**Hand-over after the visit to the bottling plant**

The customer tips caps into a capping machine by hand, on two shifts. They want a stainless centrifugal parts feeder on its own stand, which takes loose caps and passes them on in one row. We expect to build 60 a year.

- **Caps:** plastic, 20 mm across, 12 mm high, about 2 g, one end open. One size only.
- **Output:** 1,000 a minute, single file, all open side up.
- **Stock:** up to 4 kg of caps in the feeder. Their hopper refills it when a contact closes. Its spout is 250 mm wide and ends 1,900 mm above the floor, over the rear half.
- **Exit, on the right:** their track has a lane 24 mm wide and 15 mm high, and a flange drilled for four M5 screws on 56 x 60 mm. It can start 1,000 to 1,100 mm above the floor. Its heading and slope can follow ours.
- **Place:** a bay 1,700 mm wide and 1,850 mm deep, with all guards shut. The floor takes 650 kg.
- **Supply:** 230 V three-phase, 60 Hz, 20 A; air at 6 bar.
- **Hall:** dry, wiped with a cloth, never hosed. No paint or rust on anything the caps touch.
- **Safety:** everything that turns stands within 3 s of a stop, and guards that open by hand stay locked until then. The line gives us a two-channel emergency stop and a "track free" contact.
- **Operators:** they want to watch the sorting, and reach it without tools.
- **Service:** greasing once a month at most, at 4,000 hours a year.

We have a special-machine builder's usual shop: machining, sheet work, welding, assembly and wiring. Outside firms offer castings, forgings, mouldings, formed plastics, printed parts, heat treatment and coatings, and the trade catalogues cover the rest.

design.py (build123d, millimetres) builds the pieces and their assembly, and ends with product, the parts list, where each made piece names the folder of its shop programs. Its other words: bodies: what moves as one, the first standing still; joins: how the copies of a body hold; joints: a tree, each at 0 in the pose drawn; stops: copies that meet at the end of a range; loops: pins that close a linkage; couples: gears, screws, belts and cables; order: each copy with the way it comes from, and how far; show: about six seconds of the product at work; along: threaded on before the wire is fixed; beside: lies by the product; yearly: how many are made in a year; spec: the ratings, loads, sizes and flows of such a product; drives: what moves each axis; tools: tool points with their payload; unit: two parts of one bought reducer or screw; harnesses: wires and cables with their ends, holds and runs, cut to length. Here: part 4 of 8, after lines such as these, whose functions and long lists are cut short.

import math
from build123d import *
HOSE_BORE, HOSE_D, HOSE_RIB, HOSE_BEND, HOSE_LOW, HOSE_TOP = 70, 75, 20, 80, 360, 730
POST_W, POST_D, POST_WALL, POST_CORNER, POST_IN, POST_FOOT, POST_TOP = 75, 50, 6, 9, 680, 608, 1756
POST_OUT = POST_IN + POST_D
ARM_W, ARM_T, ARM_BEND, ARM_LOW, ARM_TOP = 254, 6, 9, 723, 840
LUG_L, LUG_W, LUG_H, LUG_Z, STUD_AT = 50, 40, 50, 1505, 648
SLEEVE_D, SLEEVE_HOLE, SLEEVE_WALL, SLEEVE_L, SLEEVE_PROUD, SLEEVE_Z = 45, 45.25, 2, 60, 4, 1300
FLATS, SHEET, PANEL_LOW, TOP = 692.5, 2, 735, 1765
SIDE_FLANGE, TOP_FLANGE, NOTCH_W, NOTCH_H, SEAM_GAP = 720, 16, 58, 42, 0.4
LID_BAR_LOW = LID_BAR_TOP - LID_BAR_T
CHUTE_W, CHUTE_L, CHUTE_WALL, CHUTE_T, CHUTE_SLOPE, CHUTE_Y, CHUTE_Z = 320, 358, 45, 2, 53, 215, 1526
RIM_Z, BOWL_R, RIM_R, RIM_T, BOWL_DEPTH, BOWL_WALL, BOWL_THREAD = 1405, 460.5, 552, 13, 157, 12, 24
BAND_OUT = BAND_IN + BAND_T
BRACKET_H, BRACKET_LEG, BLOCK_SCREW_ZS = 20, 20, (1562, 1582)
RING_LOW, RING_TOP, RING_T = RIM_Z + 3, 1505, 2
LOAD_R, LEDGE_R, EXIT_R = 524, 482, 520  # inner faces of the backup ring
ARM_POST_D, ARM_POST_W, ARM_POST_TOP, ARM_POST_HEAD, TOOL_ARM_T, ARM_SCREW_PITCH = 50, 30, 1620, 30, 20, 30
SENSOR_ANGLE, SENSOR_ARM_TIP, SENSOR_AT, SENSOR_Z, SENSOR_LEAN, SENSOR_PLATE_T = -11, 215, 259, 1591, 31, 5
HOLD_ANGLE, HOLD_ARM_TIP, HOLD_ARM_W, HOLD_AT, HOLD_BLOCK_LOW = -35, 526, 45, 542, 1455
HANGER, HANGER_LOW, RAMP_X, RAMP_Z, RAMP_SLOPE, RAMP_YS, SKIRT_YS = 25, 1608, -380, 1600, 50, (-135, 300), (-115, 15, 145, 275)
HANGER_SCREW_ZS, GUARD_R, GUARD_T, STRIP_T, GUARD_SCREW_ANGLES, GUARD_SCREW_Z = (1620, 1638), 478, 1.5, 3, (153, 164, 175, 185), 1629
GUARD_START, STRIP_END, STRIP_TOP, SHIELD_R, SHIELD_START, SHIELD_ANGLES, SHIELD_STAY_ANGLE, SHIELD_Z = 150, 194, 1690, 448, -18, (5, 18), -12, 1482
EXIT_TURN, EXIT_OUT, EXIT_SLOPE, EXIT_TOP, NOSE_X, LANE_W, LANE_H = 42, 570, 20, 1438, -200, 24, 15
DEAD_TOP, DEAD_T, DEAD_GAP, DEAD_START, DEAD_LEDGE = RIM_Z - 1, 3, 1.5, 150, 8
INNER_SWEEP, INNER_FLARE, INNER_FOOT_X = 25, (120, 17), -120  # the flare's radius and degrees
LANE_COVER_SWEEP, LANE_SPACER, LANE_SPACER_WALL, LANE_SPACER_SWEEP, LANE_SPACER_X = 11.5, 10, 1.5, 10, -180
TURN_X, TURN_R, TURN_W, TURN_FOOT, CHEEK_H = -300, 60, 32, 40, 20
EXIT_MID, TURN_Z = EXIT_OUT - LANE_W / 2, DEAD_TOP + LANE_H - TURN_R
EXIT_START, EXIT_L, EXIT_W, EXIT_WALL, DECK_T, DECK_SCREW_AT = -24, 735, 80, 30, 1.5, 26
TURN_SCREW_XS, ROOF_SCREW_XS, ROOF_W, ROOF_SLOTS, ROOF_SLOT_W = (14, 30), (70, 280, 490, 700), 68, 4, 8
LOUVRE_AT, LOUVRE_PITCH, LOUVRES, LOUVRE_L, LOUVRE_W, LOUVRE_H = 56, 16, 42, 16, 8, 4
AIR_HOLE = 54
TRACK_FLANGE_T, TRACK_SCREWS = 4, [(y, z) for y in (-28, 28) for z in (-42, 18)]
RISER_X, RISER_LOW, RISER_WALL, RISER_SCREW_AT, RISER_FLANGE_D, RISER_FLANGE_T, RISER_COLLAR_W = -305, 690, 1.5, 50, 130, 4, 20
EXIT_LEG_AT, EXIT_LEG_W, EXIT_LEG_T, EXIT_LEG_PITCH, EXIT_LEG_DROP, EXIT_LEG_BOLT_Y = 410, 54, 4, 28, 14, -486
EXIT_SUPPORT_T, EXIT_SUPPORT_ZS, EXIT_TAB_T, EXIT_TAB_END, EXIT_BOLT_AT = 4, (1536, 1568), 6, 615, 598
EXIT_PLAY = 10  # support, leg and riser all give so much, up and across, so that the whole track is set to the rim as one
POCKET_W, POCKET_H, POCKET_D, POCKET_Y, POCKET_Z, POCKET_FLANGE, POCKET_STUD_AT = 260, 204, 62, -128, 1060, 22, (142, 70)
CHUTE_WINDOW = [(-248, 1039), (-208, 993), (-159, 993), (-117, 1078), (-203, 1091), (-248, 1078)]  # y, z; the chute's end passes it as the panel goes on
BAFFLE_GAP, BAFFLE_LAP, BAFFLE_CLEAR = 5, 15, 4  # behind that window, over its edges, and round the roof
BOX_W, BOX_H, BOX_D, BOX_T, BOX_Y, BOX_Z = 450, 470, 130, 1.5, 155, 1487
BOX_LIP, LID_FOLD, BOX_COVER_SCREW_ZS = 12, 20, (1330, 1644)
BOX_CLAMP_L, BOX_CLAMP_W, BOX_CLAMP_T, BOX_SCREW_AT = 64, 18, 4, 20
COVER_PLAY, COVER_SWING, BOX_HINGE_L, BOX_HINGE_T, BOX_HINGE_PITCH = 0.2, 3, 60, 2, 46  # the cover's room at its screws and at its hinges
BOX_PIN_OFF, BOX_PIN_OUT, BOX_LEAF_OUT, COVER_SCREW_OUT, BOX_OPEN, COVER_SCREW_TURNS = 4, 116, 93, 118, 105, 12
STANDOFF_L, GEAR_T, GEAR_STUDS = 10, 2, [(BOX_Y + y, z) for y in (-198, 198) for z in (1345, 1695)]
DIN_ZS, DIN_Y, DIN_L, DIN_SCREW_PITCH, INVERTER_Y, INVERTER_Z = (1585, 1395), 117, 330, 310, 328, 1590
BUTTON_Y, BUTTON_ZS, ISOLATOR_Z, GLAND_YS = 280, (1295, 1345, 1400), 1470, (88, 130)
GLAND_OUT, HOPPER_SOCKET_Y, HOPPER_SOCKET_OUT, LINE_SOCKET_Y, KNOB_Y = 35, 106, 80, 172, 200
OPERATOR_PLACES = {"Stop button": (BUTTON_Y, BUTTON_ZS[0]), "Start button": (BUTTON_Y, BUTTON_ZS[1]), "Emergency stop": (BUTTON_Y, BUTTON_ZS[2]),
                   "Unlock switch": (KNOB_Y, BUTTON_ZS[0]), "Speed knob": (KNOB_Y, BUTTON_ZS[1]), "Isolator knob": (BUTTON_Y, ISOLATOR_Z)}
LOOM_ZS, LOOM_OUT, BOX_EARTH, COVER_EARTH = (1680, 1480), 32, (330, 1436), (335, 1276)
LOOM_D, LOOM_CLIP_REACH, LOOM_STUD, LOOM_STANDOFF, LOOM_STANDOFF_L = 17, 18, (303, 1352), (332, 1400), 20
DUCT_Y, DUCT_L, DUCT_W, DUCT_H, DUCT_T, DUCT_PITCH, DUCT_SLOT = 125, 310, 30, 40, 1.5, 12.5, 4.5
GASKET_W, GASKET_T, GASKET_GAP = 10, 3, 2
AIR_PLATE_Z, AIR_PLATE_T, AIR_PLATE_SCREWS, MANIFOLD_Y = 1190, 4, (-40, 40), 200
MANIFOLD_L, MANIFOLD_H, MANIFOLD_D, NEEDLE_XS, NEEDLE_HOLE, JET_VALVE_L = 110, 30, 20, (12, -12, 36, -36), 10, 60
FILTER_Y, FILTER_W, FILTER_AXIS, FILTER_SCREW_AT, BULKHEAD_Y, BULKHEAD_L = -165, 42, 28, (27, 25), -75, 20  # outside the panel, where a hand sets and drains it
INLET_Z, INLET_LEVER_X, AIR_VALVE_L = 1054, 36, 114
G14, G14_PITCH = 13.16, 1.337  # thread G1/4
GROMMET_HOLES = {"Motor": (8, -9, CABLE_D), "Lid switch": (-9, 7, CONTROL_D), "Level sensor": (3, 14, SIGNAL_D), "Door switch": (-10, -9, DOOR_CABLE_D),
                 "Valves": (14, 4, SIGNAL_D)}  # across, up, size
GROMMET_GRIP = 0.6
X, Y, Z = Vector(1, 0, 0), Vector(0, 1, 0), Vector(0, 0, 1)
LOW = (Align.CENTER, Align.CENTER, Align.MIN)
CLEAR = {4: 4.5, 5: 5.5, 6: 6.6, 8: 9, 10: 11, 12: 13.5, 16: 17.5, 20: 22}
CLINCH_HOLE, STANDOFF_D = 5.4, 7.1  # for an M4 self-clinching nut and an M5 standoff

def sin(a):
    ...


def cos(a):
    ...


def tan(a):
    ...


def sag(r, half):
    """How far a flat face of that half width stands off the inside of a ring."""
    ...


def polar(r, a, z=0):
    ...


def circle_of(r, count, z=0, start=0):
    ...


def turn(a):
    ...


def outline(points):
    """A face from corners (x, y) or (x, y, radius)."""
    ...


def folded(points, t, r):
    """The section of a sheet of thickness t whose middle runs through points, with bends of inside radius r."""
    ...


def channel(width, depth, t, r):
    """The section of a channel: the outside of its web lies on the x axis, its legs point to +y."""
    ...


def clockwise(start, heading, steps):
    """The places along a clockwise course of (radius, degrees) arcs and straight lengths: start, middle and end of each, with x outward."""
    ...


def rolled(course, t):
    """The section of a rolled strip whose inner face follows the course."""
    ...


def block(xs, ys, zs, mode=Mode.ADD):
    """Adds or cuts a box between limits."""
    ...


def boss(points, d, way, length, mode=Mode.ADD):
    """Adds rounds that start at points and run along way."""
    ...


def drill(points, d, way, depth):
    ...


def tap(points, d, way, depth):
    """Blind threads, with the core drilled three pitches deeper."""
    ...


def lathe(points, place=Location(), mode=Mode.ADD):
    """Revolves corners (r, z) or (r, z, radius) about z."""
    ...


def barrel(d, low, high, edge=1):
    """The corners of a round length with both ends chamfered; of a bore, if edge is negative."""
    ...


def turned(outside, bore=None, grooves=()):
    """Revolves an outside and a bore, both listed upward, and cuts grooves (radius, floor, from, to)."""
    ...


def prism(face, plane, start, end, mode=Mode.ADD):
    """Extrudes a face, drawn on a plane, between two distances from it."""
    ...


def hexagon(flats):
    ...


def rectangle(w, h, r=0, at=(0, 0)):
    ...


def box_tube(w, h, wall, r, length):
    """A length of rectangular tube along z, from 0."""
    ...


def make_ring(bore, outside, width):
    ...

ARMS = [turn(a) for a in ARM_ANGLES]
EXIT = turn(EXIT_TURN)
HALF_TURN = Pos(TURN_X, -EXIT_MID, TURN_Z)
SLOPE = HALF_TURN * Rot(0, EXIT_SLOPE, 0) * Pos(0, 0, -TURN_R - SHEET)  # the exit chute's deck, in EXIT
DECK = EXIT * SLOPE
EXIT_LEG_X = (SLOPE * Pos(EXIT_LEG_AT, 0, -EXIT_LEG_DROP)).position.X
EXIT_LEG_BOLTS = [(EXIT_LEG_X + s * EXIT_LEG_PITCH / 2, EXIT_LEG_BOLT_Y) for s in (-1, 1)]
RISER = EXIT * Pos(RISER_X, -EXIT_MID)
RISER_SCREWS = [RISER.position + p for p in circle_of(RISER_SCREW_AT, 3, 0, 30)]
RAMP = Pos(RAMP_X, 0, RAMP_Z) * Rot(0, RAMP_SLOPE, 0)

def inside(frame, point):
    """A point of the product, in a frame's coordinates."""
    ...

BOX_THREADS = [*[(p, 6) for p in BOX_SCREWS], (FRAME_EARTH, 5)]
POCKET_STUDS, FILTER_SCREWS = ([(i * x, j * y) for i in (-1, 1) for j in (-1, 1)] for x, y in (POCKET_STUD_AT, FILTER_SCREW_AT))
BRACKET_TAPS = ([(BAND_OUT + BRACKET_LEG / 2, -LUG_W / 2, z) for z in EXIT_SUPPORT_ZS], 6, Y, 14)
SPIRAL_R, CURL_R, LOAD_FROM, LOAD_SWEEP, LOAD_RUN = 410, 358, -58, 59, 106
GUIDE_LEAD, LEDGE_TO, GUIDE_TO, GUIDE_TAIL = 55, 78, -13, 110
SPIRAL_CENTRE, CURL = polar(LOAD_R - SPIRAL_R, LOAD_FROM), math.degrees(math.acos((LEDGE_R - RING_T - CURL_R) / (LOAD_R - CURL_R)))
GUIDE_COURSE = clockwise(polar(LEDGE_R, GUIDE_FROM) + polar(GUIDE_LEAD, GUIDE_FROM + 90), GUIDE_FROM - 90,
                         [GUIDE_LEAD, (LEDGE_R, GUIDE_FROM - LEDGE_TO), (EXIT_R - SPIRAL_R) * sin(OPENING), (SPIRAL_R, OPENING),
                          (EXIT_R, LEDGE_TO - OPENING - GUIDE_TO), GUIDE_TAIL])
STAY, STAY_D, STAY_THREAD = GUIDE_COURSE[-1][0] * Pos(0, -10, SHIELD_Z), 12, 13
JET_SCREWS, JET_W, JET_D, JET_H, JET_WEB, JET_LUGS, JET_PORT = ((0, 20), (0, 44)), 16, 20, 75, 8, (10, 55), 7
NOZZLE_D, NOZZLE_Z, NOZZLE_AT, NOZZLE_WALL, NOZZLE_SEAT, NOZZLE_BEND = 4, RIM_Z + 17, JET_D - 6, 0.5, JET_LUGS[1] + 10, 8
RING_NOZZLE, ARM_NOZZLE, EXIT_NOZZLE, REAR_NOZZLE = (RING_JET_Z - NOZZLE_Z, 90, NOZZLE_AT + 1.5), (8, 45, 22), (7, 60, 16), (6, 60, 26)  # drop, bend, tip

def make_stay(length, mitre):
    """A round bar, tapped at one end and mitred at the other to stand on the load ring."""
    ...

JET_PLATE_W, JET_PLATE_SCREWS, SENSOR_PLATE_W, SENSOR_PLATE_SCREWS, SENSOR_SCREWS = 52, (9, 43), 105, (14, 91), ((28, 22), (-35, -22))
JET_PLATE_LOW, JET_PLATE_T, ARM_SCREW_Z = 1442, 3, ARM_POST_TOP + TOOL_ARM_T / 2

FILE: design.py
def make_jet_block():
    """The elbow screws into its upper lug, over the nozzle's end; the lower lug steadies the nozzle above its bend."""
    with BuildPart() as jet:
        block((0, JET_D), (-JET_W / 2, JET_W / 2), (0, JET_H))
        block((JET_WEB, JET_D), (-JET_W, JET_W), JET_LUGS, Mode.SUBTRACT)
        drill([(0, y, z) for y, z in JET_SCREWS], 4, X, JET_WEB)
        drill([(NOZZLE_AT, 0, 0)], NOZZLE_D + 0.2, Z, JET_H)
        drill([(NOZZLE_AT, 0, JET_H)], 5, -Z, JET_PORT)
    return jet.part


def make_nozzle(drop, angle, tip):
    """A thin tube, bent toward -x."""
    with BuildPart() as nozzle:
        with BuildLine() as path:
            FilletPolyline((0, 0, NOZZLE_SEAT), (0, 0, -drop), (-tip * sin(angle), 0, -drop - tip * cos(angle)), radius=NOZZLE_BEND)
        with BuildSketch(Plane.XY.offset(NOZZLE_SEAT)):
            Circle(NOZZLE_D / 2)
            Circle(NOZZLE_D / 2 - NOZZLE_WALL, mode=Mode.SUBTRACT)
        sweep(path=path.line)
    return nozzle.part


def make_ring_nozzle():
    return make_nozzle(*RING_NOZZLE)


def make_exit_nozzle():
    return make_nozzle(*EXIT_NOZZLE)


def make_arm_nozzle():
    return make_nozzle(*ARM_NOZZLE)


def make_rear_nozzle():
    return make_nozzle(*REAR_NOZZLE)


ELBOW_H, ELBOW_L = 12, 18


def make_elbow():
    """Push-in elbow for 6 mm tube on an M5 thread; the tube leaves along +x."""
    top = ELBOW_H + 7
    with BuildPart() as elbow:
        boss([(0, 0, -4)], 5, Z, 4)
        prism(hexagon(9), Plane.XY, 0, 5)
        boss([(0, 0, 5)], 9, Z, top - 5)
        boss([(-5, 0, ELBOW_H)], 11, X, ELBOW_L + 5)
        drill([(0, 0, -4)], 2.5, Z, ELBOW_H + 4)
        drill([(-2, 0, ELBOW_H)], 4, X, ELBOW_L + 2)
    return elbow.part


SENSOR_PLATE = turn(SENSOR_ANGLE) * Pos(SENSOR_ARM_TIP, -ARM_POST_W / 2, 0) * Rot(90, 0, 0)
SENSOR_ON_PLATE = Pos(SENSOR_AT - SENSOR_ARM_TIP, SENSOR_Z, SENSOR_PLATE_T) * turn(SENSOR_LEAN)
SENSOR_SOCKET, SENSOR_SEAT = Pos(-35, 31, 12.5) * Rot(-90, 0, 0), 21  # the mouth of the M12 socket; the floor under the screws' heads


def make_sensor_plate():
    with BuildPart() as plate:
        prism(rectangle(SENSOR_PLATE_W, 108, 3, (SENSOR_PLATE_W / 2, ARM_POST_TOP + TOOL_ARM_T - 56)), Plane.XY, 0, SENSOR_PLATE_T)
        drill([(x, ARM_SCREW_Z, 0) for x in SENSOR_PLATE_SCREWS], CLEAR[5], Z, SENSOR_PLATE_T)
        drill([(SENSOR_ON_PLATE * Pos(p)).position for p in SENSOR_SCREWS], 4, -Z, SENSOR_PLATE_T)
    return plate.part


def make_level_sensor():
    with BuildPart() as sensor:
        prism(outline([(-42, -28, 2), (34, -28, 2), (34, 28, 2), (-27, 28, 2), (-27, 19), (-42, 19, 2)]), Plane.XY, 0, 25)
        with Locations(SENSOR_SOCKET):
            Cylinder(6, 12, align=(Align.CENTER, Align.CENTER, Align.MAX))
        drill([(*p, 0) for p in SENSOR_SCREWS], CLEAR[4], Z, 25)
        drill([(*p, SENSOR_SEAT) for p in SENSOR_SCREWS], 8, Z, 4)
    return sensor.part


HOLD_SCREW_Z, HOLD_BLOCK, HOLD_BLOCK_H, HOLD_RAIL_T, HOLD_RAIL_L, HOLD_STEP_H = HOLD_BLOCK_LOW + 10, 30, 55, 3, 80, 20
HOLD_TAP = ([(0, 0, HOLD_BLOCK_LOW + HOLD_BLOCK_H)], 12, -Z, 22)


def make_hold_down_block():
    """The rail is bolted into its step, whose shoulder keeps it level."""
    half = HOLD_BLOCK / 2
    with BuildPart() as piece:
        block((-half, half), (-half, half), (HOLD_BLOCK_LOW, HOLD_BLOCK_LOW + HOLD_BLOCK_H))
        block((-half, HOLD_RAIL_T / 2), (-half, half), (HOLD_BLOCK_LOW, HOLD_BLOCK_LOW + HOLD_STEP_H), Mode.SUBTRACT)
        drill([(half, 0, HOLD_SCREW_Z)], CLEAR[5], -X, half)
        tap(*HOLD_TAP)
    return piece.part


def make_hold_down_rail():
    """Leads the parts in under the lane's cover."""
    top, low = HOLD_BLOCK_LOW + HOLD_STEP_H, DEAD_TOP + LANE_H - 0.5
    with BuildPart() as rail:
        prism(outline([(18, top, 3), (-HOLD_RAIL_L, top, 15), (-HOLD_RAIL_L, low, 3), (-15, low, 40), (18, low + 22, 5)]), Plane.YZ, -HOLD_RAIL_T / 2, HOLD_RAIL_T / 2)
        drill([(-HOLD_RAIL_T / 2, 0, HOLD_SCREW_Z)], CLEAR[5], X, HOLD_RAIL_T)
    return rail.part


HANGER_TAP = ([(0, 0, LID_BAR_LOW)], 8, -Z, 18)


def make_hanger():
    with BuildPart() as hanger:
        block((-HANGER / 2, HANGER / 2), (-HANGER / 2, HANGER / 2), (HANGER_LOW, LID_BAR_LOW))
        tap(*HANGER_TAP)
        drill([(-HANGER / 2, 0, z) for z in HANGER_SCREW_ZS], 5, X, HANGER)
    return hanger.part


RAMP_W, SKIRT_SCREW_AT, SKIRT_STRIP_W = 120, 106, 28


def make_return_ramp():
    """Drawn with x down its slope; a tab stands up against the hanger."""
    up = polar(1, 90 + RAMP_SLOPE)
    corner, tab = Vector(CHUTE_T / 2 * tan(45 - RAMP_SLOPE / 2), CHUTE_T / 2), HANGER_SCREW_ZS[1] + 10 - RAMP_Z
    with BuildPart() as ramp:
        prism(rectangle(RAMP_W - 6, RAMP_YS[1] - RAMP_YS[0], 3, (RAMP_W / 2 + 3, sum(RAMP_YS) / 2)), Plane.XY, 0, CHUTE_T)
        prism(folded([(10, corner.Y), (corner.X, corner.Y), (corner.X + up.X * tab, corner.Y + up.Y * tab)], CHUTE_T, CHUTE_T), Plane.XZ, -18, 18)
        drill([inside(RAMP, (RAMP_X, 0, z)) for z in HANGER_SCREW_ZS], CLEAR[5], Plane(RAMP.inverse()).x_dir, CHUTE_T)
        drill([(SKIRT_SCREW_AT, y, 0) for y in SKIRT_YS], CLEAR[4], Z, CHUTE_T)
    return ramp.part


def make_ramp_skirt():
    near, far, edge = RAMP_YS[0] + 3, RAMP_YS[1] - 3, SKIRT_SCREW_AT - SKIRT_STRIP_W / 2
    with BuildPart() as skirt:
        prism(outline([(edge, near, 2), (190, near, 5), (190, 0, 60), (150, 70, 60), (136, far, 20), (edge, far, 2)]), Plane.XY, -GUARD_T, 0)
        drill([(SKIRT_SCREW_AT, y, 0) for y in SKIRT_YS], CLEAR[4], -Z, GUARD_T)
    return skirt.part


def make_skirt_strip():
    with BuildPart() as strip:
        prism(rectangle(SKIRT_STRIP_W, RAMP_YS[1] - RAMP_YS[0], 3, (SKIRT_SCREW_AT, sum(RAMP_YS) / 2)), Plane.XY, 0, CHUTE_T)
        drill([(SKIRT_SCREW_AT, y, 0) for y in SKIRT_YS], CLEAR[4], Z, CHUTE_T)
    return strip.part


def arc_strip(r, t, start, end, low, high):
    """A rolled strip about the bowl's axis, from one angle clockwise to another."""
    prism(rolled(clockwise(polar(r, start), start - 90, [(r, start - end)]), t), Plane.XY, low, high)


def guard_holes():
    for a in GUARD_SCREW_ANGLES:
        drill([polar(GUARD_R - 1, a, GUARD_SCREW_Z)], CLEAR[4], polar(1, a), 7)
    drill([polar(GUARD_R - 1, 180, z) for z in HANGER_SCREW_ZS], CLEAR[5], -X, 7)


def make_guard_strip():
    with BuildPart() as strip:
        arc_strip(GUARD_R + GUARD_T, STRIP_T, STRIP_END, GUARD_START, GUARD_SCREW_Z - 22, STRIP_TOP)
        guard_holes()
    return strip.part


def make_splash_guard():
    top = GUARD_SCREW_Z + 22
    shape = outline([(138, 1460, 2), (104, 1530, 150), (56, 1572, 100), (20, top, 5), (-300, top), (-300, 1520), (-180, 1482, 100),
                     (-55, 1490, 30), (0, 1446, 30)])
    with BuildPart() as guard:
        arc_strip(GUARD_R, GUARD_T, 203, GUARD_START, 1440, top)
        prism(shape, Plane(turn(185) * Plane.YZ.location), 300, GUARD_R + 10, Mode.INTERSECT)
        guard_holes()
    return guard.part


def make_side_shield():
    with BuildPart() as shield:
        arc_strip(SHIELD_R, GUARD_T, 27, SHIELD_START, 1350, 1530)
        for a in (*SHIELD_ANGLES, SHIELD_STAY_ANGLE):
            drill([polar(SHIELD_R - 1, a, SHIELD_Z)], CLEAR[5], polar(1, a), 4)
    return shield.part


SHIELD_STAY = turn(SHIELD_STAY_ANGLE) * Pos(SHIELD_R + GUARD_T, 0, SHIELD_Z) * turn(180)
SHIELD_STAY_MITRE = -math.degrees(math.asin(inside(SHIELD_STAY, SPIRAL_CENTRE).Y / SPIRAL_R))
SHIELD_STAY_L = (SPIRAL_R - sag(SPIRAL_R, STAY_D / 2)) * cos(SHIELD_STAY_MITRE) - inside(SHIELD_STAY, SPIRAL_CENTRE).X


def make_shield_stay():
    """Holds the shield's end off the start of the load ring."""
    return make_stay(SHIELD_STAY_L, SHIELD_STAY_MITRE)


SPACER_D, SPACER_L, SPACER_THREAD = 14, EXIT_R - SHIELD_R - GUARD_T - 0.05, 13
SPACER_OUTSIDE = barrel(SPACER_D, 0, SPACER_L, 0.5)


def make_shield_spacer():
    with BuildPart() as spacer:
        turned(SPACER_OUTSIDE)
        tap([(0, 0, 0)], 5, Z, SPACER_THREAD)
        tap([(0, 0, SPACER_L)], 5, -Z, SPACER_THREAD)
    return spacer.part


# Exit: a closed lane over the dead plate, round a half turn that inverts the parts, and down an air deck; below the rim

GUIDE_END = GUIDE_COURSE[-1][2].position
EXIT_SWEEP = GUIDE_TO + 90 - EXIT_TURN
EXIT_GUIDE_R = (EXIT_OUT + inside(EXIT, GUIDE_END).Y) / (1 - cos(EXIT_SWEEP))
EXIT_STRAIGHT_X = inside(EXIT, GUIDE_END).X - EXIT_GUIDE_R * sin(EXIT_SWEEP)
EXIT_CENTRE = EXIT * Pos(EXIT_STRAIGHT_X, EXIT_GUIDE_R - EXIT_OUT)

EXIT_COURSE = clockwise(GUIDE_END, GUIDE_TO - 90, [(EXIT_GUIDE_R, EXIT_SWEEP / 2), (EXIT_GUIDE_R, EXIT_SWEEP / 2), EXIT_STRAIGHT_X - NOSE_X])


def lane(sweep, inset):
    """A place so many degrees before the lane's straight and so far inside the exit guide, with x outward."""
    return EXIT_CENTRE * turn(sweep - 90) * Pos(EXIT_GUIDE_R - inset, 0)


INNER_START = lane(INNER_SWEEP, LANE_W + RING_T + INNER_FLARE[0]) * turn(INNER_FLARE[1]) * Pos(INNER_FLARE[0], 0)
INNER_COURSE = clockwise(INNER_START.position, EXIT_TURN + INNER_SWEEP + INNER_FLARE[1] - 180,
                         [INNER_FLARE, (EXIT_GUIDE_R - LANE_W - RING_T, INNER_SWEEP), EXIT_STRAIGHT_X - INNER_FOOT_X, INNER_FOOT_X - NOSE_X])
LANE_BOLTS = [place * Pos(0, 0, DEAD_TOP + LANE_H + SHEET + LANE_SPACER / 2)
              for place in (lane(LANE_SPACER_SWEEP, 0), EXIT * Pos(LANE_SPACER_X, -EXIT_OUT) * turn(-90))]


def make_exit_guide():
    """Hangs over the rim."""
    with BuildPart() as guide:
        prism(rolled(EXIT_COURSE, RING_T), Plane.XY, RING_LOW, EXIT_TOP)
        prism(rolled(EXIT_COURSE[1:], RING_T), Plane.XY, DEAD_TOP, RING_LOW)
        for bolt in LANE_BOLTS:
            drill([(bolt * Pos(-1, 0)).position], CLEAR[4], Plane(bolt).x_dir, RING_T + 2)
    return guide.part


def make_inner_guide():
    """Its flared start takes over from the outside of the load ring."""
    with BuildPart() as guide:
        prism(rolled(INNER_COURSE, RING_T), Plane.XY, RING_LOW, EXIT_TOP)
        prism(rolled(INNER_COURSE[-1:], RING_T), Plane.XY, DEAD_TOP, RING_LOW)
        for bolt in LANE_BOLTS:
            drill([(bolt * Pos(1 - LANE_W, 0)).position], CLINCH_HOLE, -Plane(bolt).x_dir, RING_T + 2)
    return guide.part


def make_lane_cover():
    """Lies between the guides, from the hold-down rail to the half turn. With two screws out it lifts off, to clear a jam."""
    width = LANE_W - SEAM_GAP
    inset = (LANE_W + width) / 2
    course = clockwise(lane(LANE_COVER_SWEEP, inset).position, EXIT_TURN + LANE_COVER_SWEEP - 180,
                       [(EXIT_GUIDE_R - inset, LANE_COVER_SWEEP), EXIT_STRAIGHT_X - NOSE_X - 1])
    with BuildPart() as cover:
        prism(rolled(course, width), Plane.XY, 0, SHEET)
    return cover.part


def make_lane_spacer():
    """Carries the cover, and keeps the guides a lane apart."""
    with BuildPart() as spacer:
        box_tube(LANE_SPACER, LANE_SPACER, LANE_SPACER_WALL, LANE_SPACER_WALL, LANE_W)
    return spacer.part


EXIT_GUIDE_CENTRE = inside(ARMS[3], EXIT_CENTRE.position)
EXIT_BOLT = Vector(EXIT_BOLT_AT, -LUG_W / 2, (RING_LOW + EXIT_TOP) / 2)


def make_exit_tab():
    """Stands on the outside of the exit guide, under the band bracket of the post at 315 degrees."""
    root = EXIT_GUIDE_CENTRE.X + math.sqrt((EXIT_GUIDE_R + RING_T) ** 2 - (EXIT_BOLT.Y - EXIT_GUIDE_CENTRE.Y) ** 2)
    with BuildPart() as tab:
        prism(outline([(root, RING_LOW), (EXIT_TAB_END, RING_LOW, 5), (EXIT_TAB_END, EXIT_TOP, 5), (root, EXIT_TOP)]), Plane.XZ,
              LUG_W / 2 - EXIT_TAB_T, LUG_W / 2)
        drill([EXIT_BOLT], 6, Y, EXIT_TAB_T)
    return tab.part


def make_exit_support():
    """Hangs the exit guide from the band bracket; its slots set the dead plate's height and its gap to the rim."""
    near, far, toe, top = BAND_OUT + 1, BAND_OUT + BRACKET_LEG + 4, EXIT_BOLT_AT - 20, EXIT_SUPPORT_ZS[1] + 16
    faces = (Plane.XZ, LUG_W / 2, LUG_W / 2 + EXIT_SUPPORT_T)
    with BuildPart() as support:
        prism(outline([(toe, RING_LOW, 5), (far, RING_LOW, 10), (far, top, 5), (near, top, 5), (near, EXIT_TOP, 8), (toe, EXIT_TOP, 5)]), *faces)
        for x, _, z in BRACKET_TAPS[0]:
            prism(rectangle(CLEAR[6], CLEAR[6] + EXIT_PLAY, CLEAR[6] / 2, (x, z)), *faces, Mode.SUBTRACT)
        prism(rectangle(CLEAR[6] + EXIT_PLAY, CLEAR[6], CLEAR[6] / 2, (EXIT_BOLT.X, EXIT_BOLT.Z)), *faces, Mode.SUBTRACT)
    return support.part


TURN_PLANE = Plane(HALF_TURN * Plane.XZ.location)
TURN_SCREWS, ROOF_SCREWS = ([Vector(x, s * DECK_SCREW_AT) for x in xs for s in (-1, 1)] for xs in (TURN_SCREW_XS, ROOF_SCREW_XS))


def turn_section(r, t):
    """A band outside the radius r of the half turn, with its straights on the chute and to the guides' end."""
    start = polar(r, 270 - EXIT_SLOPE) + polar(TURN_FOOT, -EXIT_SLOPE)
    return rolled(clockwise(start, 180 - EXIT_SLOPE, [TURN_FOOT, (r, 180 - EXIT_SLOPE), NOSE_X - TURN_X]), t)


def make_dead_plate():
    """Follows the rim's edge from before the place where the exit guide crosses it. Its tongue is rolled on as the inside of the half turn."""
    back = -EXIT_OUT - DEAD_LEDGE
    with BuildPart() as plate:
        prism(outline([(NOSE_X, back, 3), (DEAD_START - 110, back, 200), (DEAD_START, back + 32, 3), (DEAD_START, 0), (NOSE_X, 0)]),
              Plane.XY, DEAD_TOP - DEAD_T, DEAD_TOP)
        drill([(0, 0, DEAD_TOP)], 2 * (RIM_R + DEAD_GAP), -Z, DEAD_T)
        prism(turn_section(TURN_R - LANE_H - DEAD_T, DEAD_T), TURN_PLANE, -LANE_W / 2, LANE_W / 2)
    return plate.part


def make_exit_cheek():
    with BuildPart() as cheek:
        prism(turn_section(TURN_R - CHEEK_H, CHEEK_H), TURN_PLANE, -SHEET / 2, SHEET / 2)
    return cheek.part


def make_turn_strip():
    """Goes on from the lane's cover as the outside of the half turn. Its foot is screwed on the deck, and its slot admits a rod."""
    with BuildPart() as strip:
        prism(turn_section(TURN_R, SHEET), TURN_PLANE, -TURN_W / 2, TURN_W / 2)
        prism(rectangle(TURN_FOOT - 5, ROOF_W, 3, ((TURN_FOOT + 5) / 2, 0)), Plane(SLOPE), 0, SHEET)
        drill([(SLOPE * Pos(p)).position for p in TURN_SCREWS], CLEAR[4], Plane(SLOPE).z_dir, SHEET)
        prism(rectangle(NOSE_X - TURN_X - 24, ROOF_SLOT_W, ROOF_SLOT_W / 2, ((NOSE_X - TURN_X) / 2, 0)), Plane(HALF_TURN),
              TURN_R, TURN_R + SHEET, Mode.SUBTRACT)
    return strip.part


DUCT_LOW = -DECK_T - EXIT_WALL
DUCT_FLOOR = SLOPE * Pos(0, 0, DUCT_LOW)
RISER_ALONG = (RISER_X - DUCT_FLOOR.position.X) / cos(EXIT_SLOPE)
LEG_STUDS = [Vector(EXIT_LEG_AT + s * EXIT_LEG_PITCH / 2, EXIT_W / 2 - SHEET, -EXIT_LEG_DROP) for s in (-1, 1)]


def make_exit_chute():
    """The air duct under the deck."""
    with BuildPart() as chute:
        prism(Pos(0, DUCT_LOW) * channel(EXIT_W, EXIT_WALL, SHEET, SHEET), Plane.YZ, EXIT_START, EXIT_L)
        drill([(RISER_ALONG, 0, DUCT_LOW)], AIR_HOLE, Z, SHEET)
        drill(LEG_STUDS, 6, Y, SHEET)
    return chute.part


def make_louvre_form():
    """The hollow of one louvre: cut at its upper end, it rises to the deck toward +x."""
    hood = LOUVRE_L / 2 - LOUVRE_H
    with BuildPart() as form:
        prism(outline([(-LOUVRE_W / 2, 0), (-LOUVRE_W / 2, -LOUVRE_H), (LOUVRE_W / 2, 0)]), Plane.XZ, -LOUVRE_L / 2, LOUVRE_L / 2)
        prism(outline([(-LOUVRE_L / 2, 0), (-hood, -LOUVRE_H), (hood, -LOUVRE_H), (LOUVRE_L / 2, 0)]), Plane.YZ, -LOUVRE_W, LOUVRE_W, Mode.INTERSECT)
    return form.part


DECK_W = EXIT_W - SHEET


def make_chute_deck():
    """Its louvres are sunk into the duct, and blow the parts down the lane."""
    form, xs = make_louvre_form(), [LOUVRE_AT + LOUVRE_PITCH * k for k in range(LOUVRES)]
    with BuildPart() as deck:
        block((EXIT_START, EXIT_L), (-DECK_W / 2, DECK_W / 2), (-DECK_T, 0))
        add([Pos(x, 0, -DECK_T) * form for x in xs])
        add([Pos(x, 0) * form for x in xs], mode=Mode.SUBTRACT)
        drill(TURN_SCREWS + ROOF_SCREWS, CLINCH_HOLE, -Z, DECK_T)
    return deck.part


def make_chute_roof():
    """The lane's sides and top in one hat section, screwed on the deck. It tapers to the size of the next track's lane.
    Its slots vent the air, and admit a rod to clear a jam."""
    start, wall, top = TURN_FOOT + 1, (LANE_W + 1 + DECK_T) / 2, SHEET + LANE_H + DECK_T / 2
    each, ends = (EXIT_L - start) / ROOF_SLOTS, []
    for x, side, high in ((start, wall, top), (EXIT_L, wall - 0.5, top - SHEET)):
        half = [(ROOF_W / 2, DECK_T / 2), (side, DECK_T / 2), (side, high)]
        ends.append(Plane.YZ.offset(x) * folded(half + [(-y, z) for y, z in half[::-1]], DECK_T, DECK_T))
    with BuildPart() as roof:
        loft(ends, ruled=True)
        for k in range(ROOF_SLOTS):
            prism(rectangle(each - 24, ROOF_SLOT_W, ROOF_SLOT_W / 2, (start + each * (k + 0.5), 0)), Plane.XY, 0, top + DECK_T, Mode.SUBTRACT)
        drill(ROOF_SCREWS, CLEAR[5], Z, DECK_T)
    return roof.part


def make_duct_end():
    with BuildPart() as plate:
        prism(rectangle(EXIT_W + 4, 4 - DUCT_LOW, 3, (0, DUCT_LOW / 2)), Plane.YZ, EXIT_START - SHEET, EXIT_START)
    return plate.part


def make_chute_flange():
    """Closes the duct's lower end, and takes the next track on four M5 screws."""
    (_, low), (_, high) = TRACK_SCREWS[:2]
    side, mouth = EXIT_W / 2 + 2, LANE_W / 2 + 1
    half = [(side, low - 8, 4), (side, high + 8, 4), (mouth, high + 8, 2), (mouth, -0.5, 0)]
    with BuildPart() as flange:
        prism(outline(half + [(-y, z, r) for y, z, r in half[::-1]]), Plane.YZ, EXIT_L, EXIT_L + TRACK_FLANGE_T)
        drill([(EXIT_L, *p) for p in TRACK_SCREWS], 5, X, TRACK_FLANGE_T)
    return flange.part


BAFFLE_X = FLATS - SHEET - POCKET_D - BAFFLE_GAP


def pierces(point, way=X):
    """The y and z at which a line of the chute meets the baffle's face."""
    line = Axis(point, way).located(DECK)
    return tuple(line.position + line.direction * ((BAFFLE_X - line.position.X) / line.direction.X))[1:]


def make_chute_baffle():
    """Stands round the duct close behind the exit guard, and so shuts the window that the flange needs. The roof slides out under it."""
    (left, right), (low, high) = ((min(c) - BAFFLE_LAP, max(c) + BAFFLE_LAP) for c in zip(*CHUTE_WINDOW))
    foot, wall, top = DECK_T + BAFFLE_CLEAR, LANE_W / 2 + SHEET + BAFFLE_CLEAR, SHEET + LANE_H + DECK_T + BAFFLE_CLEAR
    under, floor, brim, over = (pierces((EXIT_L, 0, z), Y) for z in (TRACK_SCREWS[0][1] - BAFFLE_LAP, DUCT_LOW, foot, LANE_H))
    side = -EXIT_W / 2 - SHEET * sin(EXIT_TURN)
    duct = [pierces((0, y, z)) for y, z in ((side, DUCT_LOW), (side, foot), (-wall, foot), (-wall, top), (wall, top), (wall, foot))]
    with BuildPart() as baffle:
        prism(outline([(left, low, 5), (right, low, 5), (right, under[1], 5), under, floor, *duct, brim, over, (right, over[1], 5), (right, high, 5), (left, high, 5)]),
              Plane.YZ, BAFFLE_X - SHEET, BAFFLE_X)
    return baffle.part


def make_exit_guard():
    """A pocket behind the exit's opening, round the chute's end: it keeps a hand from the spider. Drawn from its back toward the panel."""
    wall, top, clear = (POCKET_W - BOX_T) / 2, POCKET_D - BOX_T / 2, 2 * BOX_T
    half = [(POCKET_W / 2 + POCKET_FLANGE, top), (wall, top), (wall, BOX_T / 2)]
    with BuildPart() as guard:
        prism(folded(half + [(-x, z) for x, z in half[::-1]], BOX_T, BOX_T), Plane.XZ, clear - POCKET_H / 2, POCKET_H / 2 - clear)
        prism(channel(POCKET_H, POCKET_D - 1, BOX_T, BOX_T), Plane.YZ, clear - POCKET_W / 2, POCKET_W / 2 - clear)
        prism(outline([(y - POCKET_Y, z - POCKET_Z, 3) for y, z in CHUTE_WINDOW]), Plane.XY, 0, BOX_T, Mode.SUBTRACT)
        drill([(*p, POCKET_D) for p in POCKET_STUDS], CLEAR[6], -Z, BOX_T)
    return guard.part


def make_air_riser():
    with BuildPart() as riser:
        lathe([(HOSE_BORE / 2 - RISER_WALL, RISER_LOW), (HOSE_BORE / 2, RISER_LOW), (HOSE_BORE / 2, TURN_Z), (HOSE_BORE / 2 - RISER_WALL, TURN_Z)])
        split(bisect_by=Plane(Pos(-RISER_X, EXIT_MID) * DUCT_FLOOR), keep=Keep.BOTTOM)
    return riser.part


def make_riser_flange():
    """The riser slides in it, and stands on it by a collar; its slots lie across the chute."""
    with BuildPart() as flange:
        add(make_ring(HOSE_BORE + 1, RISER_FLANGE_D, RISER_FLANGE_T))
        for p in RISER_SCREWS:
            prism(Pos(inside(RISER, p)) * rectangle(CLEAR[4], CLEAR[4] + EXIT_PLAY, CLEAR[4] / 2), Plane.XY, 0, RISER_FLANGE_T, Mode.SUBTRACT)
    return flange.part


def make_exit_leg():
    """Its upright slots take the chute's studs, and those in its foot lie across the chute."""
    studs, face, sole = [(SLOPE * Pos(p)).position for p in LEG_STUDS], EXIT_MID - EXIT_W / 2, ARM_TOP + EXIT_LEG_T / 2
    section = folded([(EXIT_LEG_BOLT_Y + 20, sole), (EXIT_LEG_T / 2 - face, sole), (EXIT_LEG_T / 2 - face, studs[0].Z + 18)], EXIT_LEG_T, 5)
    slot = (CLEAR[6], CLEAR[6] + EXIT_PLAY, CLEAR[6] / 2)
    with BuildPart() as leg:
        prism(section, Plane.YZ, EXIT_LEG_X - EXIT_LEG_W / 2, EXIT_LEG_X + EXIT_LEG_W / 2)
        for stud, bolt in zip(studs, EXIT_LEG_BOLTS):
            prism(rectangle(*slot, (stud.X, stud.Z)), Plane.XZ, face - EXIT_LEG_T, face, Mode.SUBTRACT)
            prism(rectangle(*slot, bolt), Plane.XY, ARM_TOP, ARM_TOP + EXIT_LEG_T, Mode.SUBTRACT)
    return leg.part



BOX = ARMS[0] * Pos(POST_OUT, 0, 0) * Plane.YZ.location
BOX_DEEP, GEAR_FRONT = BOX_D - BOX_T - GASKET_GAP, STANDOFF_L + GEAR_T
BOX_COVER_W, BOX_COVER_Y = BOX_W + 2 * BOX_T + COVER_PLAY + COVER_SWING, BOX_Y + (COVER_SWING - COVER_PLAY) / 2
BOX_HINGE_SCREW_ZS = [z + s * BOX_HINGE_PITCH / 2 for z in BOX_COVER_SCREW_ZS for s in (-1, 1)]


def tray(width, height, depth):
    """A sheet with its four edges folded up; above a relief, they lap at each corner. The welds that close the corners aren't drawn."""
    clear = 2 * BOX_T
    prism(channel(width, depth, BOX_T, BOX_T), Plane.XZ, -height / 2 + clear, height / 2 - clear)
    prism(channel(height, depth, BOX_T, BOX_T), Plane.YZ, -width / 2 + clear, width / 2 - clear)
    for s in (-1, 1):
        block((s * (width / 2 - BOX_T), s * width / 2), (-height / 2, height / 2), (clear + BOX_T, depth))
        block((-width / 2 + BOX_T + SEAM_GAP, width / 2 - BOX_T - SEAM_GAP), (s * (height / 2 - BOX_T), s * height / 2), (clear + BOX_T, depth))


def make_control_box():
    with BuildPart() as box:
        tray(BOX_W, BOX_H, BOX_DEEP - BOX_T)
        drill([(y - BOX_Y, z - BOX_Z, 0) for (y, z), _ in BOX_THREADS], CLEAR[6], Z, BOX_T)
        drill([(-BOX_Y, SLEEVE_Z - BOX_Z, 0)], SLEEVE_D + 1, Z, BOX_T)
        drill([(y - BOX_Y, z - BOX_Z, 0) for y, z in GEAR_STUDS], STANDOFF_D, Z, BOX_T)
        drill([(y - BOX_Y, -BOX_H / 2, GLAND_OUT) for y in GLAND_YS], 20.5, Y, BOX_T)
        drill([(HOPPER_SOCKET_Y - BOX_Y, -BOX_H / 2, HOPPER_SOCKET_OUT), (LINE_SOCKET_Y - BOX_Y, -BOX_H / 2, GLAND_OUT)], 16.5, Y, BOX_T)
        drill([(-BOX_W / 2, z - BOX_Z, COVER_SCREW_OUT) for z in BOX_COVER_SCREW_ZS], CLINCH_HOLE, X, BOX_T)
        drill([(BOX_W / 2, z - BOX_Z, BOX_LEAF_OUT) for z in BOX_HINGE_SCREW_ZS], CLINCH_HOLE, -X, BOX_T)
    return box.part


def make_box_clamp():
    """Holds the box's back on the post, close to its upper or lower wall."""
    with BuildPart() as clamp:
        prism(rectangle(BOX_CLAMP_L, BOX_CLAMP_W, 2), Plane.XY, 0, BOX_CLAMP_T)
        drill([(s * BOX_SCREW_AT, 0, 0) for s in (-1, 1)], CLEAR[6], Z, BOX_CLAMP_T)
        drill([(0, 0, 0)], CLEAR[5], Z, BOX_CLAMP_T)
    return clamp.part


def make_sleeve_grommet():
    """A slit rubber plug that closes the sleeve round its cables, with a skirt on the box's back."""
    plug, lip, mouth = SLEEVE_D / 2 - SLEEVE_WALL + GROMMET_GRIP, SLEEVE_D / 2 - GROMMET_GRIP, SLEEVE_L - POST_D - SLEEVE_PROUD
    with BuildPart() as grommet:
        lathe([(0, -6), (plug - 1, -6), (plug, -4), (plug, mouth), (lip, mouth), (lip, BOX_T - 0.8), (lip + 4, BOX_T - 0.8),
               (lip + 4, mouth + 3, 2), (0, mouth + 3)])
        for x, y, d in GROMMET_HOLES.values():
            drill([(x, y, -6)], d, Z, mouth + 9)
    return grommet.part


def make_box_hinge_leaf(side):
    """side -1: the cranked leaf on the box, with the pin; 1: the leaf on the cover's fold, with a heel that stops it. The pin lies along y."""
    end, face = BOX_HINGE_L / 2, -BOX_PIN_OFF - (COVER_SWING + BOX_T) * (side < 0)
    mid, screw = face + BOX_HINGE_T / 2, (COVER_SCREW_OUT if side > 0 else BOX_LEAF_OUT) - BOX_PIN_OUT
    with BuildPart() as leaf:
        block((face, face + BOX_HINGE_T), (-end, end), (screw - 5, screw + 6 + 2 * side))
        if side > 0:
            drill([(0, -16.2, 0)], 8.4, Y, 32.4)
            block((face, face + BOX_HINGE_T), (-7.8, 7.8), (0, 6))
            boss([(0, -7.8, 0)], 7.6, Y, 15.6)
            prism(turn(BOX_OPEN) * outline([(BOX_HINGE_T / 2, 0), (BOX_HINGE_T / 2, -7), (3, -7), (3.5, 0)]), Plane.XZ, -7.8, 7.8)
            drill([(0, -7.8, 0)], 3.6, Y, 15.6)
        else:
            prism(folded([(mid, screw), (mid, screw + 7), (0, -8), (0, 0)], BOX_HINGE_T, BOX_HINGE_T), Plane.XZ, -16, 16)
            boss([(0, -16, 0)], 7.6, Y, 32)
            drill([(0, -8, 0)], 8.4, Y, 16)
            boss([(0, -8, 0)], 3.5, Y, 16)
        drill([(face, s * BOX_HINGE_PITCH / 2, screw) for s in (-1, 1)], CLEAR[4], X, BOX_HINGE_T)
    return leaf.part


def make_box_rim():
    """The gasket's seat, on the edges of the box."""
    with BuildPart() as rim:
        prism(rectangle(BOX_W, BOX_H, 2), Plane.XY, 0, BOX_T)
        prism(rectangle(BOX_W - 2 * BOX_LIP, BOX_H - 2 * BOX_LIP, 2), Plane.XY, 0, BOX_T, Mode.SUBTRACT)
    return rim.part


def make_box_cover():
    """Drawn from its outer face inward, so that x runs the other way."""
    with BuildPart() as cover:
        tray(BOX_COVER_W, BOX_H + 2 * BOX_T + 4, LID_FOLD)
        drill([(BOX_COVER_Y - y, z - BOX_Z, 0) for y, z in OPERATOR_PLACES.values()], 22.5, Z, BOX_T)  # 22 hole
        drill([(BOX_COVER_W / 2, z - BOX_Z, BOX_D - COVER_SCREW_OUT) for z in BOX_COVER_SCREW_ZS], CLEAR[4], -X, BOX_T)
        drill([(-BOX_COVER_W / 2, z - BOX_Z, BOX_D - COVER_SCREW_OUT) for z in BOX_HINGE_SCREW_ZS], CLINCH_HOLE, X, BOX_T)
        for (y, z), d in ((COVER_EARTH, 5), (LOOM_STANDOFF, STANDOFF_D)):
            drill([(BOX_COVER_Y - y, z - BOX_Z, 0)], d, Z, BOX_T)
    return cover.part


def make_cover_gasket():
    """Foam strip round the inside of the cover; the box's rim presses a third into it."""
    wide, high = BOX_W - 2 * BOX_LIP, BOX_H - 2 * BOX_LIP
    with BuildPart() as gasket:
        prism(rectangle(wide + 2 * GASKET_W, high + 2 * GASKET_W), Plane.XY, 0, GASKET_T)
        prism(rectangle(wide, high), Plane.XY, 0, GASKET_T, Mode.SUBTRACT)
    return gasket.part


DIN_SCREWS = [(DIN_Y + s * DIN_SCREW_PITCH / 2, z) for z in DIN_ZS for s in (-1, 1)]
INVERTER_SCREWS = [(INVERTER_Y + 28 * s, INVERTER_Z + 59 * s) for s in (-1, 1)]


def make_gear_plate():
    with BuildPart() as plate:
        prism(rectangle(BOX_W - 30, 376, 5, (BOX_Y, 1520)), Plane.XY, 0, GEAR_T)
        drill([(*p, 0) for p in GEAR_STUDS], CLEAR[5], Z, GEAR_T)
        drill([(*p, 0) for p in DIN_SCREWS + INVERTER_SCREWS], CLINCH_HOLE, Z, GEAR_T)
        drill([(*BOX_EARTH, 0), (*LOOM_STUD, 0)], 5, Z, GEAR_T)
    return plate.part


def make_din_rail():
    with BuildPart() as rail:
        prism(folded([(-17.5, 7), (-13, 7), (-13, 0.5), (13, 0.5), (13, 7), (17.5, 7)], 1, 0.8), Plane.YZ, -DIN_L / 2, DIN_L / 2)
        drill([(s * DIN_SCREW_PITCH / 2, 0, 0) for s in (-1, 1)], CLEAR[4], Z, 1)
    return rail.part


# Rail gear: rail, middle along it, width, height, depth, poles
RAIL_GEAR = {
    "Main breaker": (0, -13, 54, 85, 72, 3), "Contactor": (0, 39, 45, 78, 86, 6), "Second contactor": (0, 86, 45, 78, 86, 6),
    "Blower starter": (0, 133, 45, 90, 80, 3),
    "Control breaker": (0, 176, 36, 85, 72, 2), "Power supply": (0, 211, 30, 90, 95, 4), "Safety relay": (0, 250, 45, 100, 100, 6),
    "Terminal strip": (1, 82, 216, 56, 42, 36), "Level timer": (1, 213, 22.5, 70, 70, 5), "Lock timer": (1, 245, 22.5, 70, 70, 4),
}
GEAR_STEP, GEAR_ENTRY = 0.62, 0.4  # where the clamp screws and the wires go in, as shares of the depth
TOGGLED, DIALLED, EARTH_POLES = ("Main breaker", "Control breaker"), ("Blower starter", "Level timer", "Lock timer"), (21, 24, 28, 29, 30)
BREAKOUT_YS = {name: DUCT_Y + DUCT_PITCH * round((middle - DUCT_Y) / DUCT_PITCH) for name, (rail, middle, *_) in RAIL_GEAR.items() if rail == 0}


def make_wire_duct():
    """The tips of its fingers are cranked inward, with a bead that the lid snaps over. A finger is broken out where wires leave."""
    w, tip = DUCT_W / 2, DUCT_H - 6
    half = [(w, 0), (w, tip), (w - 2, tip + 1), (w - 2, tip + 3), (w - 1.5, tip + 3), (w - 2, DUCT_H - DUCT_T),
            (w - 2 - DUCT_T, DUCT_H - DUCT_T), (w - 2 - DUCT_T, tip), (w - DUCT_T, tip - 1), (w - DUCT_T, DUCT_T)]
    with BuildPart() as duct:
        prism(outline(half + [(-y, z) for y, z in half[::-1]]), Plane.YZ, -DUCT_L / 2, DUCT_L / 2)
        with Locations((0, 0, 6)), GridLocations(DUCT_PITCH, 0, int(DUCT_L // DUCT_PITCH), 1):
            Box(DUCT_SLOT, DUCT_W, DUCT_H, align=LOW, mode=Mode.SUBTRACT)
        with Locations(*[(y - DUCT_Y, 0, 6) for y in BREAKOUT_YS.values()]):
            Box(DUCT_PITCH, DUCT_W, DUCT_H, align=LOW, mode=Mode.SUBTRACT)
    return duct.part


def make_duct_lid():
    w, tip = DUCT_W / 2, DUCT_H - 6
    half = [(w, DUCT_H), (w, tip + 1.5), (w - 1.4, tip + 1.5), (w - 2, tip + 3), (w - 1.5, tip + 3), (w - 1.5, DUCT_H - DUCT_T)]
    with BuildPart() as lid:
        prism(outline(half + [(-y, z) for y, z in half[::-1]]), Plane.YZ, -DUCT_L / 2, DUCT_L / 2)
    return lid.part


def pole_xs(name):
    _, _, width, _, _, count = RAIL_GEAR[name]
    return [width * ((k + 0.5) / count - 0.5) for k in range(count)]


def rail_section(height, depth):
    """A stepped case whose foot clips over DIN rail 35 x 7.5."""
    half = [(17.6, 7.5), (17.6, 6.5), (15.5, 6.5), (15.5, 3), (height / 2, 3), (height / 2, GEAR_STEP * depth),
            (0.27 * height, GEAR_STEP * depth), (0.27 * height, depth)]
    return outline(half + [(-y, z) for y, z in half[::-1]])


def make_rail_gear(name):
    _, _, width, height, depth, _ = RAIL_GEAR[name]
    with BuildPart() as gear:
        prism(rail_section(height, depth), Plane.YZ, -width / 2, width / 2)
        drill([(x, s * 0.39 * height, GEAR_STEP * depth) for x in pole_xs(name) for s in (-1, 1)], 4, -Z, 4)
        if name in TOGGLED:
            prism(outline([(-5, depth), (5, depth), (11, depth + 7, 1), (6, depth + 10, 1)]), Plane.YZ, 4 - width / 2, width / 2 - 4)
        elif name in DIALLED:
            boss([(0, 0, depth)], width / 2, Z, 3)
            block((-1.5, 1.5), (-width / 5, width / 5), (depth, depth + 8))
    return gear.part


def make_terminal_bar(earth=False):
    """The current bar and both clamp screws of a rail terminal; an earth terminal's has a foot on the rail."""
    _, _, _, height, depth, _ = RAIL_GEAR["Terminal strip"]
    with BuildPart() as bar:
        block((-2, 2), (-height / 2, height / 2), (GEAR_ENTRY * depth - 2, GEAR_ENTRY * depth + 2))
        boss([(0, s * 0.39 * height, GEAR_ENTRY * depth) for s in (-1, 1)], 3.5, Z, 7)
        if earth:
            block((-1, 1), (-17, 17), (7.5, GEAR_ENTRY * depth))
    return bar.part


def make_terminal_strip():
    """The terminals' cases side by side, between two end clamps."""
    _, _, width, height, depth, count = RAIL_GEAR["Terminal strip"]
    with BuildPart() as strip:
        add(make_rail_gear("Terminal strip"))
        prism(rail_section(44, 34), Plane.YZ, -width / 2 - 6, -width / 2)
        prism(rail_section(44, 34), Plane.YZ, width / 2, width / 2 + 6)
        with Locations((0, 0, GEAR_STEP * depth - 1)), GridLocations(width / count, 0, count - 1, 1):
            Box(0.4, height, depth, align=LOW, mode=Mode.SUBTRACT)
        add([Pos(x, 0) * make_terminal_bar(k in EARTH_POLES) for k, x in enumerate(pole_xs("Terminal strip"), 1)], mode=Mode.SUBTRACT)
    return strip.part


def make_socket(poles):
    """M12 socket, with its fixing thread pointing to -z."""
    with BuildPart() as socket:
        boss([(0, 0, 0)], 16, -Z, 9)
        prism(hexagon(19), Plane.XY, 0, 4)
        lathe([(0, 4), (7.5, 4), (7.5, 14), (6, 14), (6, 6), (4, 6), (4, 13), (0, 13)])
        drill(circle_of(2.5, poles, 13, 45), 1.2, -Z, 7)
    return socket.part


def make_bridging_plug():
    """Stands in the line's socket, and closes its three contacts, while the feeder runs alone."""
    with BuildPart() as plug:
        lathe([(0, 14), (4.1, 14), (4.1, 8), (6, 8), (6, 14), (7.5, 14), (7.5, 24), (7, 24), (7, 42, 2), (0, 42)])
    return plug.part


def make_inverter():
    with BuildPart() as inverter:
        prism(rectangle(68, 128, 3), Plane.XY, 0, 4)
        prism(rectangle(68, 106, 4), Plane.XY, 0, 108)
        prism(rectangle(46, 18, 1, (0, 34)), Plane.XY, 107, 108, Mode.SUBTRACT)
        for x in range(-24, 25, 8):
            block((x - 2, x + 2), (-53, 53), (6, 30), Mode.SUBTRACT)
        drill([(y - INVERTER_Y, z - INVERTER_Z, 0) for y, z in INVERTER_SCREWS], CLEAR[4], Z, 4)
    return inverter.part


OPERATOR_NECK, BUTTON_BODY, BUTTON_FLATS, BUTTON_DEEP, ISOLATOR_W, ISOLATOR_H = 12, 20.5, 14, 42, 50, 60


def make_operator(head, high):
    """The head of a 22 mm device, with the cover's face at z = 0."""
    with BuildPart() as operator:
        lathe([(0, -OPERATOR_NECK), (11, -OPERATOR_NECK), (11, 0), (15, 0), (15, high / 2), (head / 2, high / 2 + 1), (head / 2, high, 2), (0, high)])
    return operator.part


def make_button(head, high):
    """A 22 mm device in one piece, with its contacts behind the neck and their terminals on a flat."""
    with BuildPart() as button:
        boss([(0, 0, -OPERATOR_NECK)], BUTTON_BODY, -Z, BUTTON_DEEP - OPERATOR_NECK)
        block((-BUTTON_FLATS / 2, BUTTON_FLATS / 2), (-BUTTON_BODY, BUTTON_BODY), (-BUTTON_DEEP, 0), Mode.INTERSECT)
        add(make_operator(head, high))
    return button.part


def make_knob(high=12):
    """A 22 mm device that is turned by a grip."""
    with BuildPart() as knob:
        add(make_button(24, high))
        prism(rectangle(6, 20, 2), Plane.XY, high, 2 * high)
    return knob.part


def make_isolator():
    """Its ring nut, drawn as one with it, pulls the knob onto the cover."""
    with BuildPart() as isolator:
        prism(rectangle(ISOLATOR_W, ISOLATOR_H, 2), Plane.XY, -60, 0)
        drill([(0, 0, 0)], 22, -Z, OPERATOR_NECK)
    return isolator.part


# Air gear

AIR_PLATE = ARMS[0] * Pos(POST_IN, 0, AIR_PLATE_Z) * Rot(0, 0, 180) * Plane.YZ.location  # z toward the bowl; x runs against the post's y
MANIFOLD, MANIFOLD_SCREWS, MANIFOLD_INLET = AIR_PLATE * Pos(-MANIFOLD_Y, 0, AIR_PLATE_T), [(-24, -10), (24, -10)], (MANIFOLD_L / 2, 0, MANIFOLD_D / 2)
AIR_SCREWS, JET_VALVE, PUSH_IN_L, COIL_LEAD = [(x - MANIFOLD_Y, y) for x, y in MANIFOLD_SCREWS], MANIFOLD * Pos(MANIFOLD_INLET), 12, (28, 15, 26)
INLET = ARMS[0] * Pos(FLATS + FILTER_AXIS, FILTER_Y - FILTER_W / 2, INLET_Z) * turn(-90)
LEVER_AT = Vector(INLET_LEVER_X, 14, 0)


def make_air_plate():
    tip = -MANIFOLD_Y - MANIFOLD_L / 2
    with BuildPart() as plate:
        prism(outline([(22, -55, 5), (22, 55, 5), (-22, 55, 20), (tip, 25, 5), (tip, -25, 5), (-22, -55, 20)]), Plane.XY, 0, AIR_PLATE_T)
        drill([(x - MANIFOLD_Y, 0, 0) for x in NEEDLE_XS], NEEDLE_HOLE, Z, AIR_PLATE_T)
        drill([(0, y, 0) for y in AIR_PLATE_SCREWS], CLEAR[6], Z, AIR_PLATE_T)
        drill([(*p, 0) for p in AIR_SCREWS], 4, Z, AIR_PLATE_T)
    return plate.part


def make_filter_regulator():
    """On its wall bracket; the air flows along x."""
    half = FILTER_W / 2
    with BuildPart() as unit:
        prism(rectangle(66, 62, 3), Plane.XY, 0, 3)
        block((-half, half), (-20, 20), (3, 50))
        lathe([(0, -97), (8, -97), (19, -82, 8), (19, 18), (11, 18), (11, 33), (14, 33), (14, 58, 3), (0, 58)], Pos(0, 0, FILTER_AXIS) * Rot(-90, 0, 0))
        boss([(0, 0, 50)], 36, Z, 12)
        drill([(-half, 0, FILTER_AXIS)], G14, X, 12.5)
        drill([(*p, 0) for p in FILTER_SCREWS], CLEAR[4], Z, 3)
    return unit.part


def make_bulkhead_elbow():
    """Its shank points to -z, through the panel; the tube from the regulator comes in along x."""
    with BuildPart() as elbow:
        boss([(0, 0, 0)], G14, -Z, BULKHEAD_L)
        prism(hexagon(19), Plane.XY, 0, 6)
        boss([(0, 0, 0)], 12, Z, FILTER_AXIS)
        boss([(7, 0, FILTER_AXIS)], 14, -X, ELBOW_L + 7)
        drill([(0, 0, -BULKHEAD_L)], 5, Z, BULKHEAD_L + FILTER_AXIS)
        drill([(3, 0, FILTER_AXIS)], 6, -X, ELBOW_L + 3)
    return elbow.part
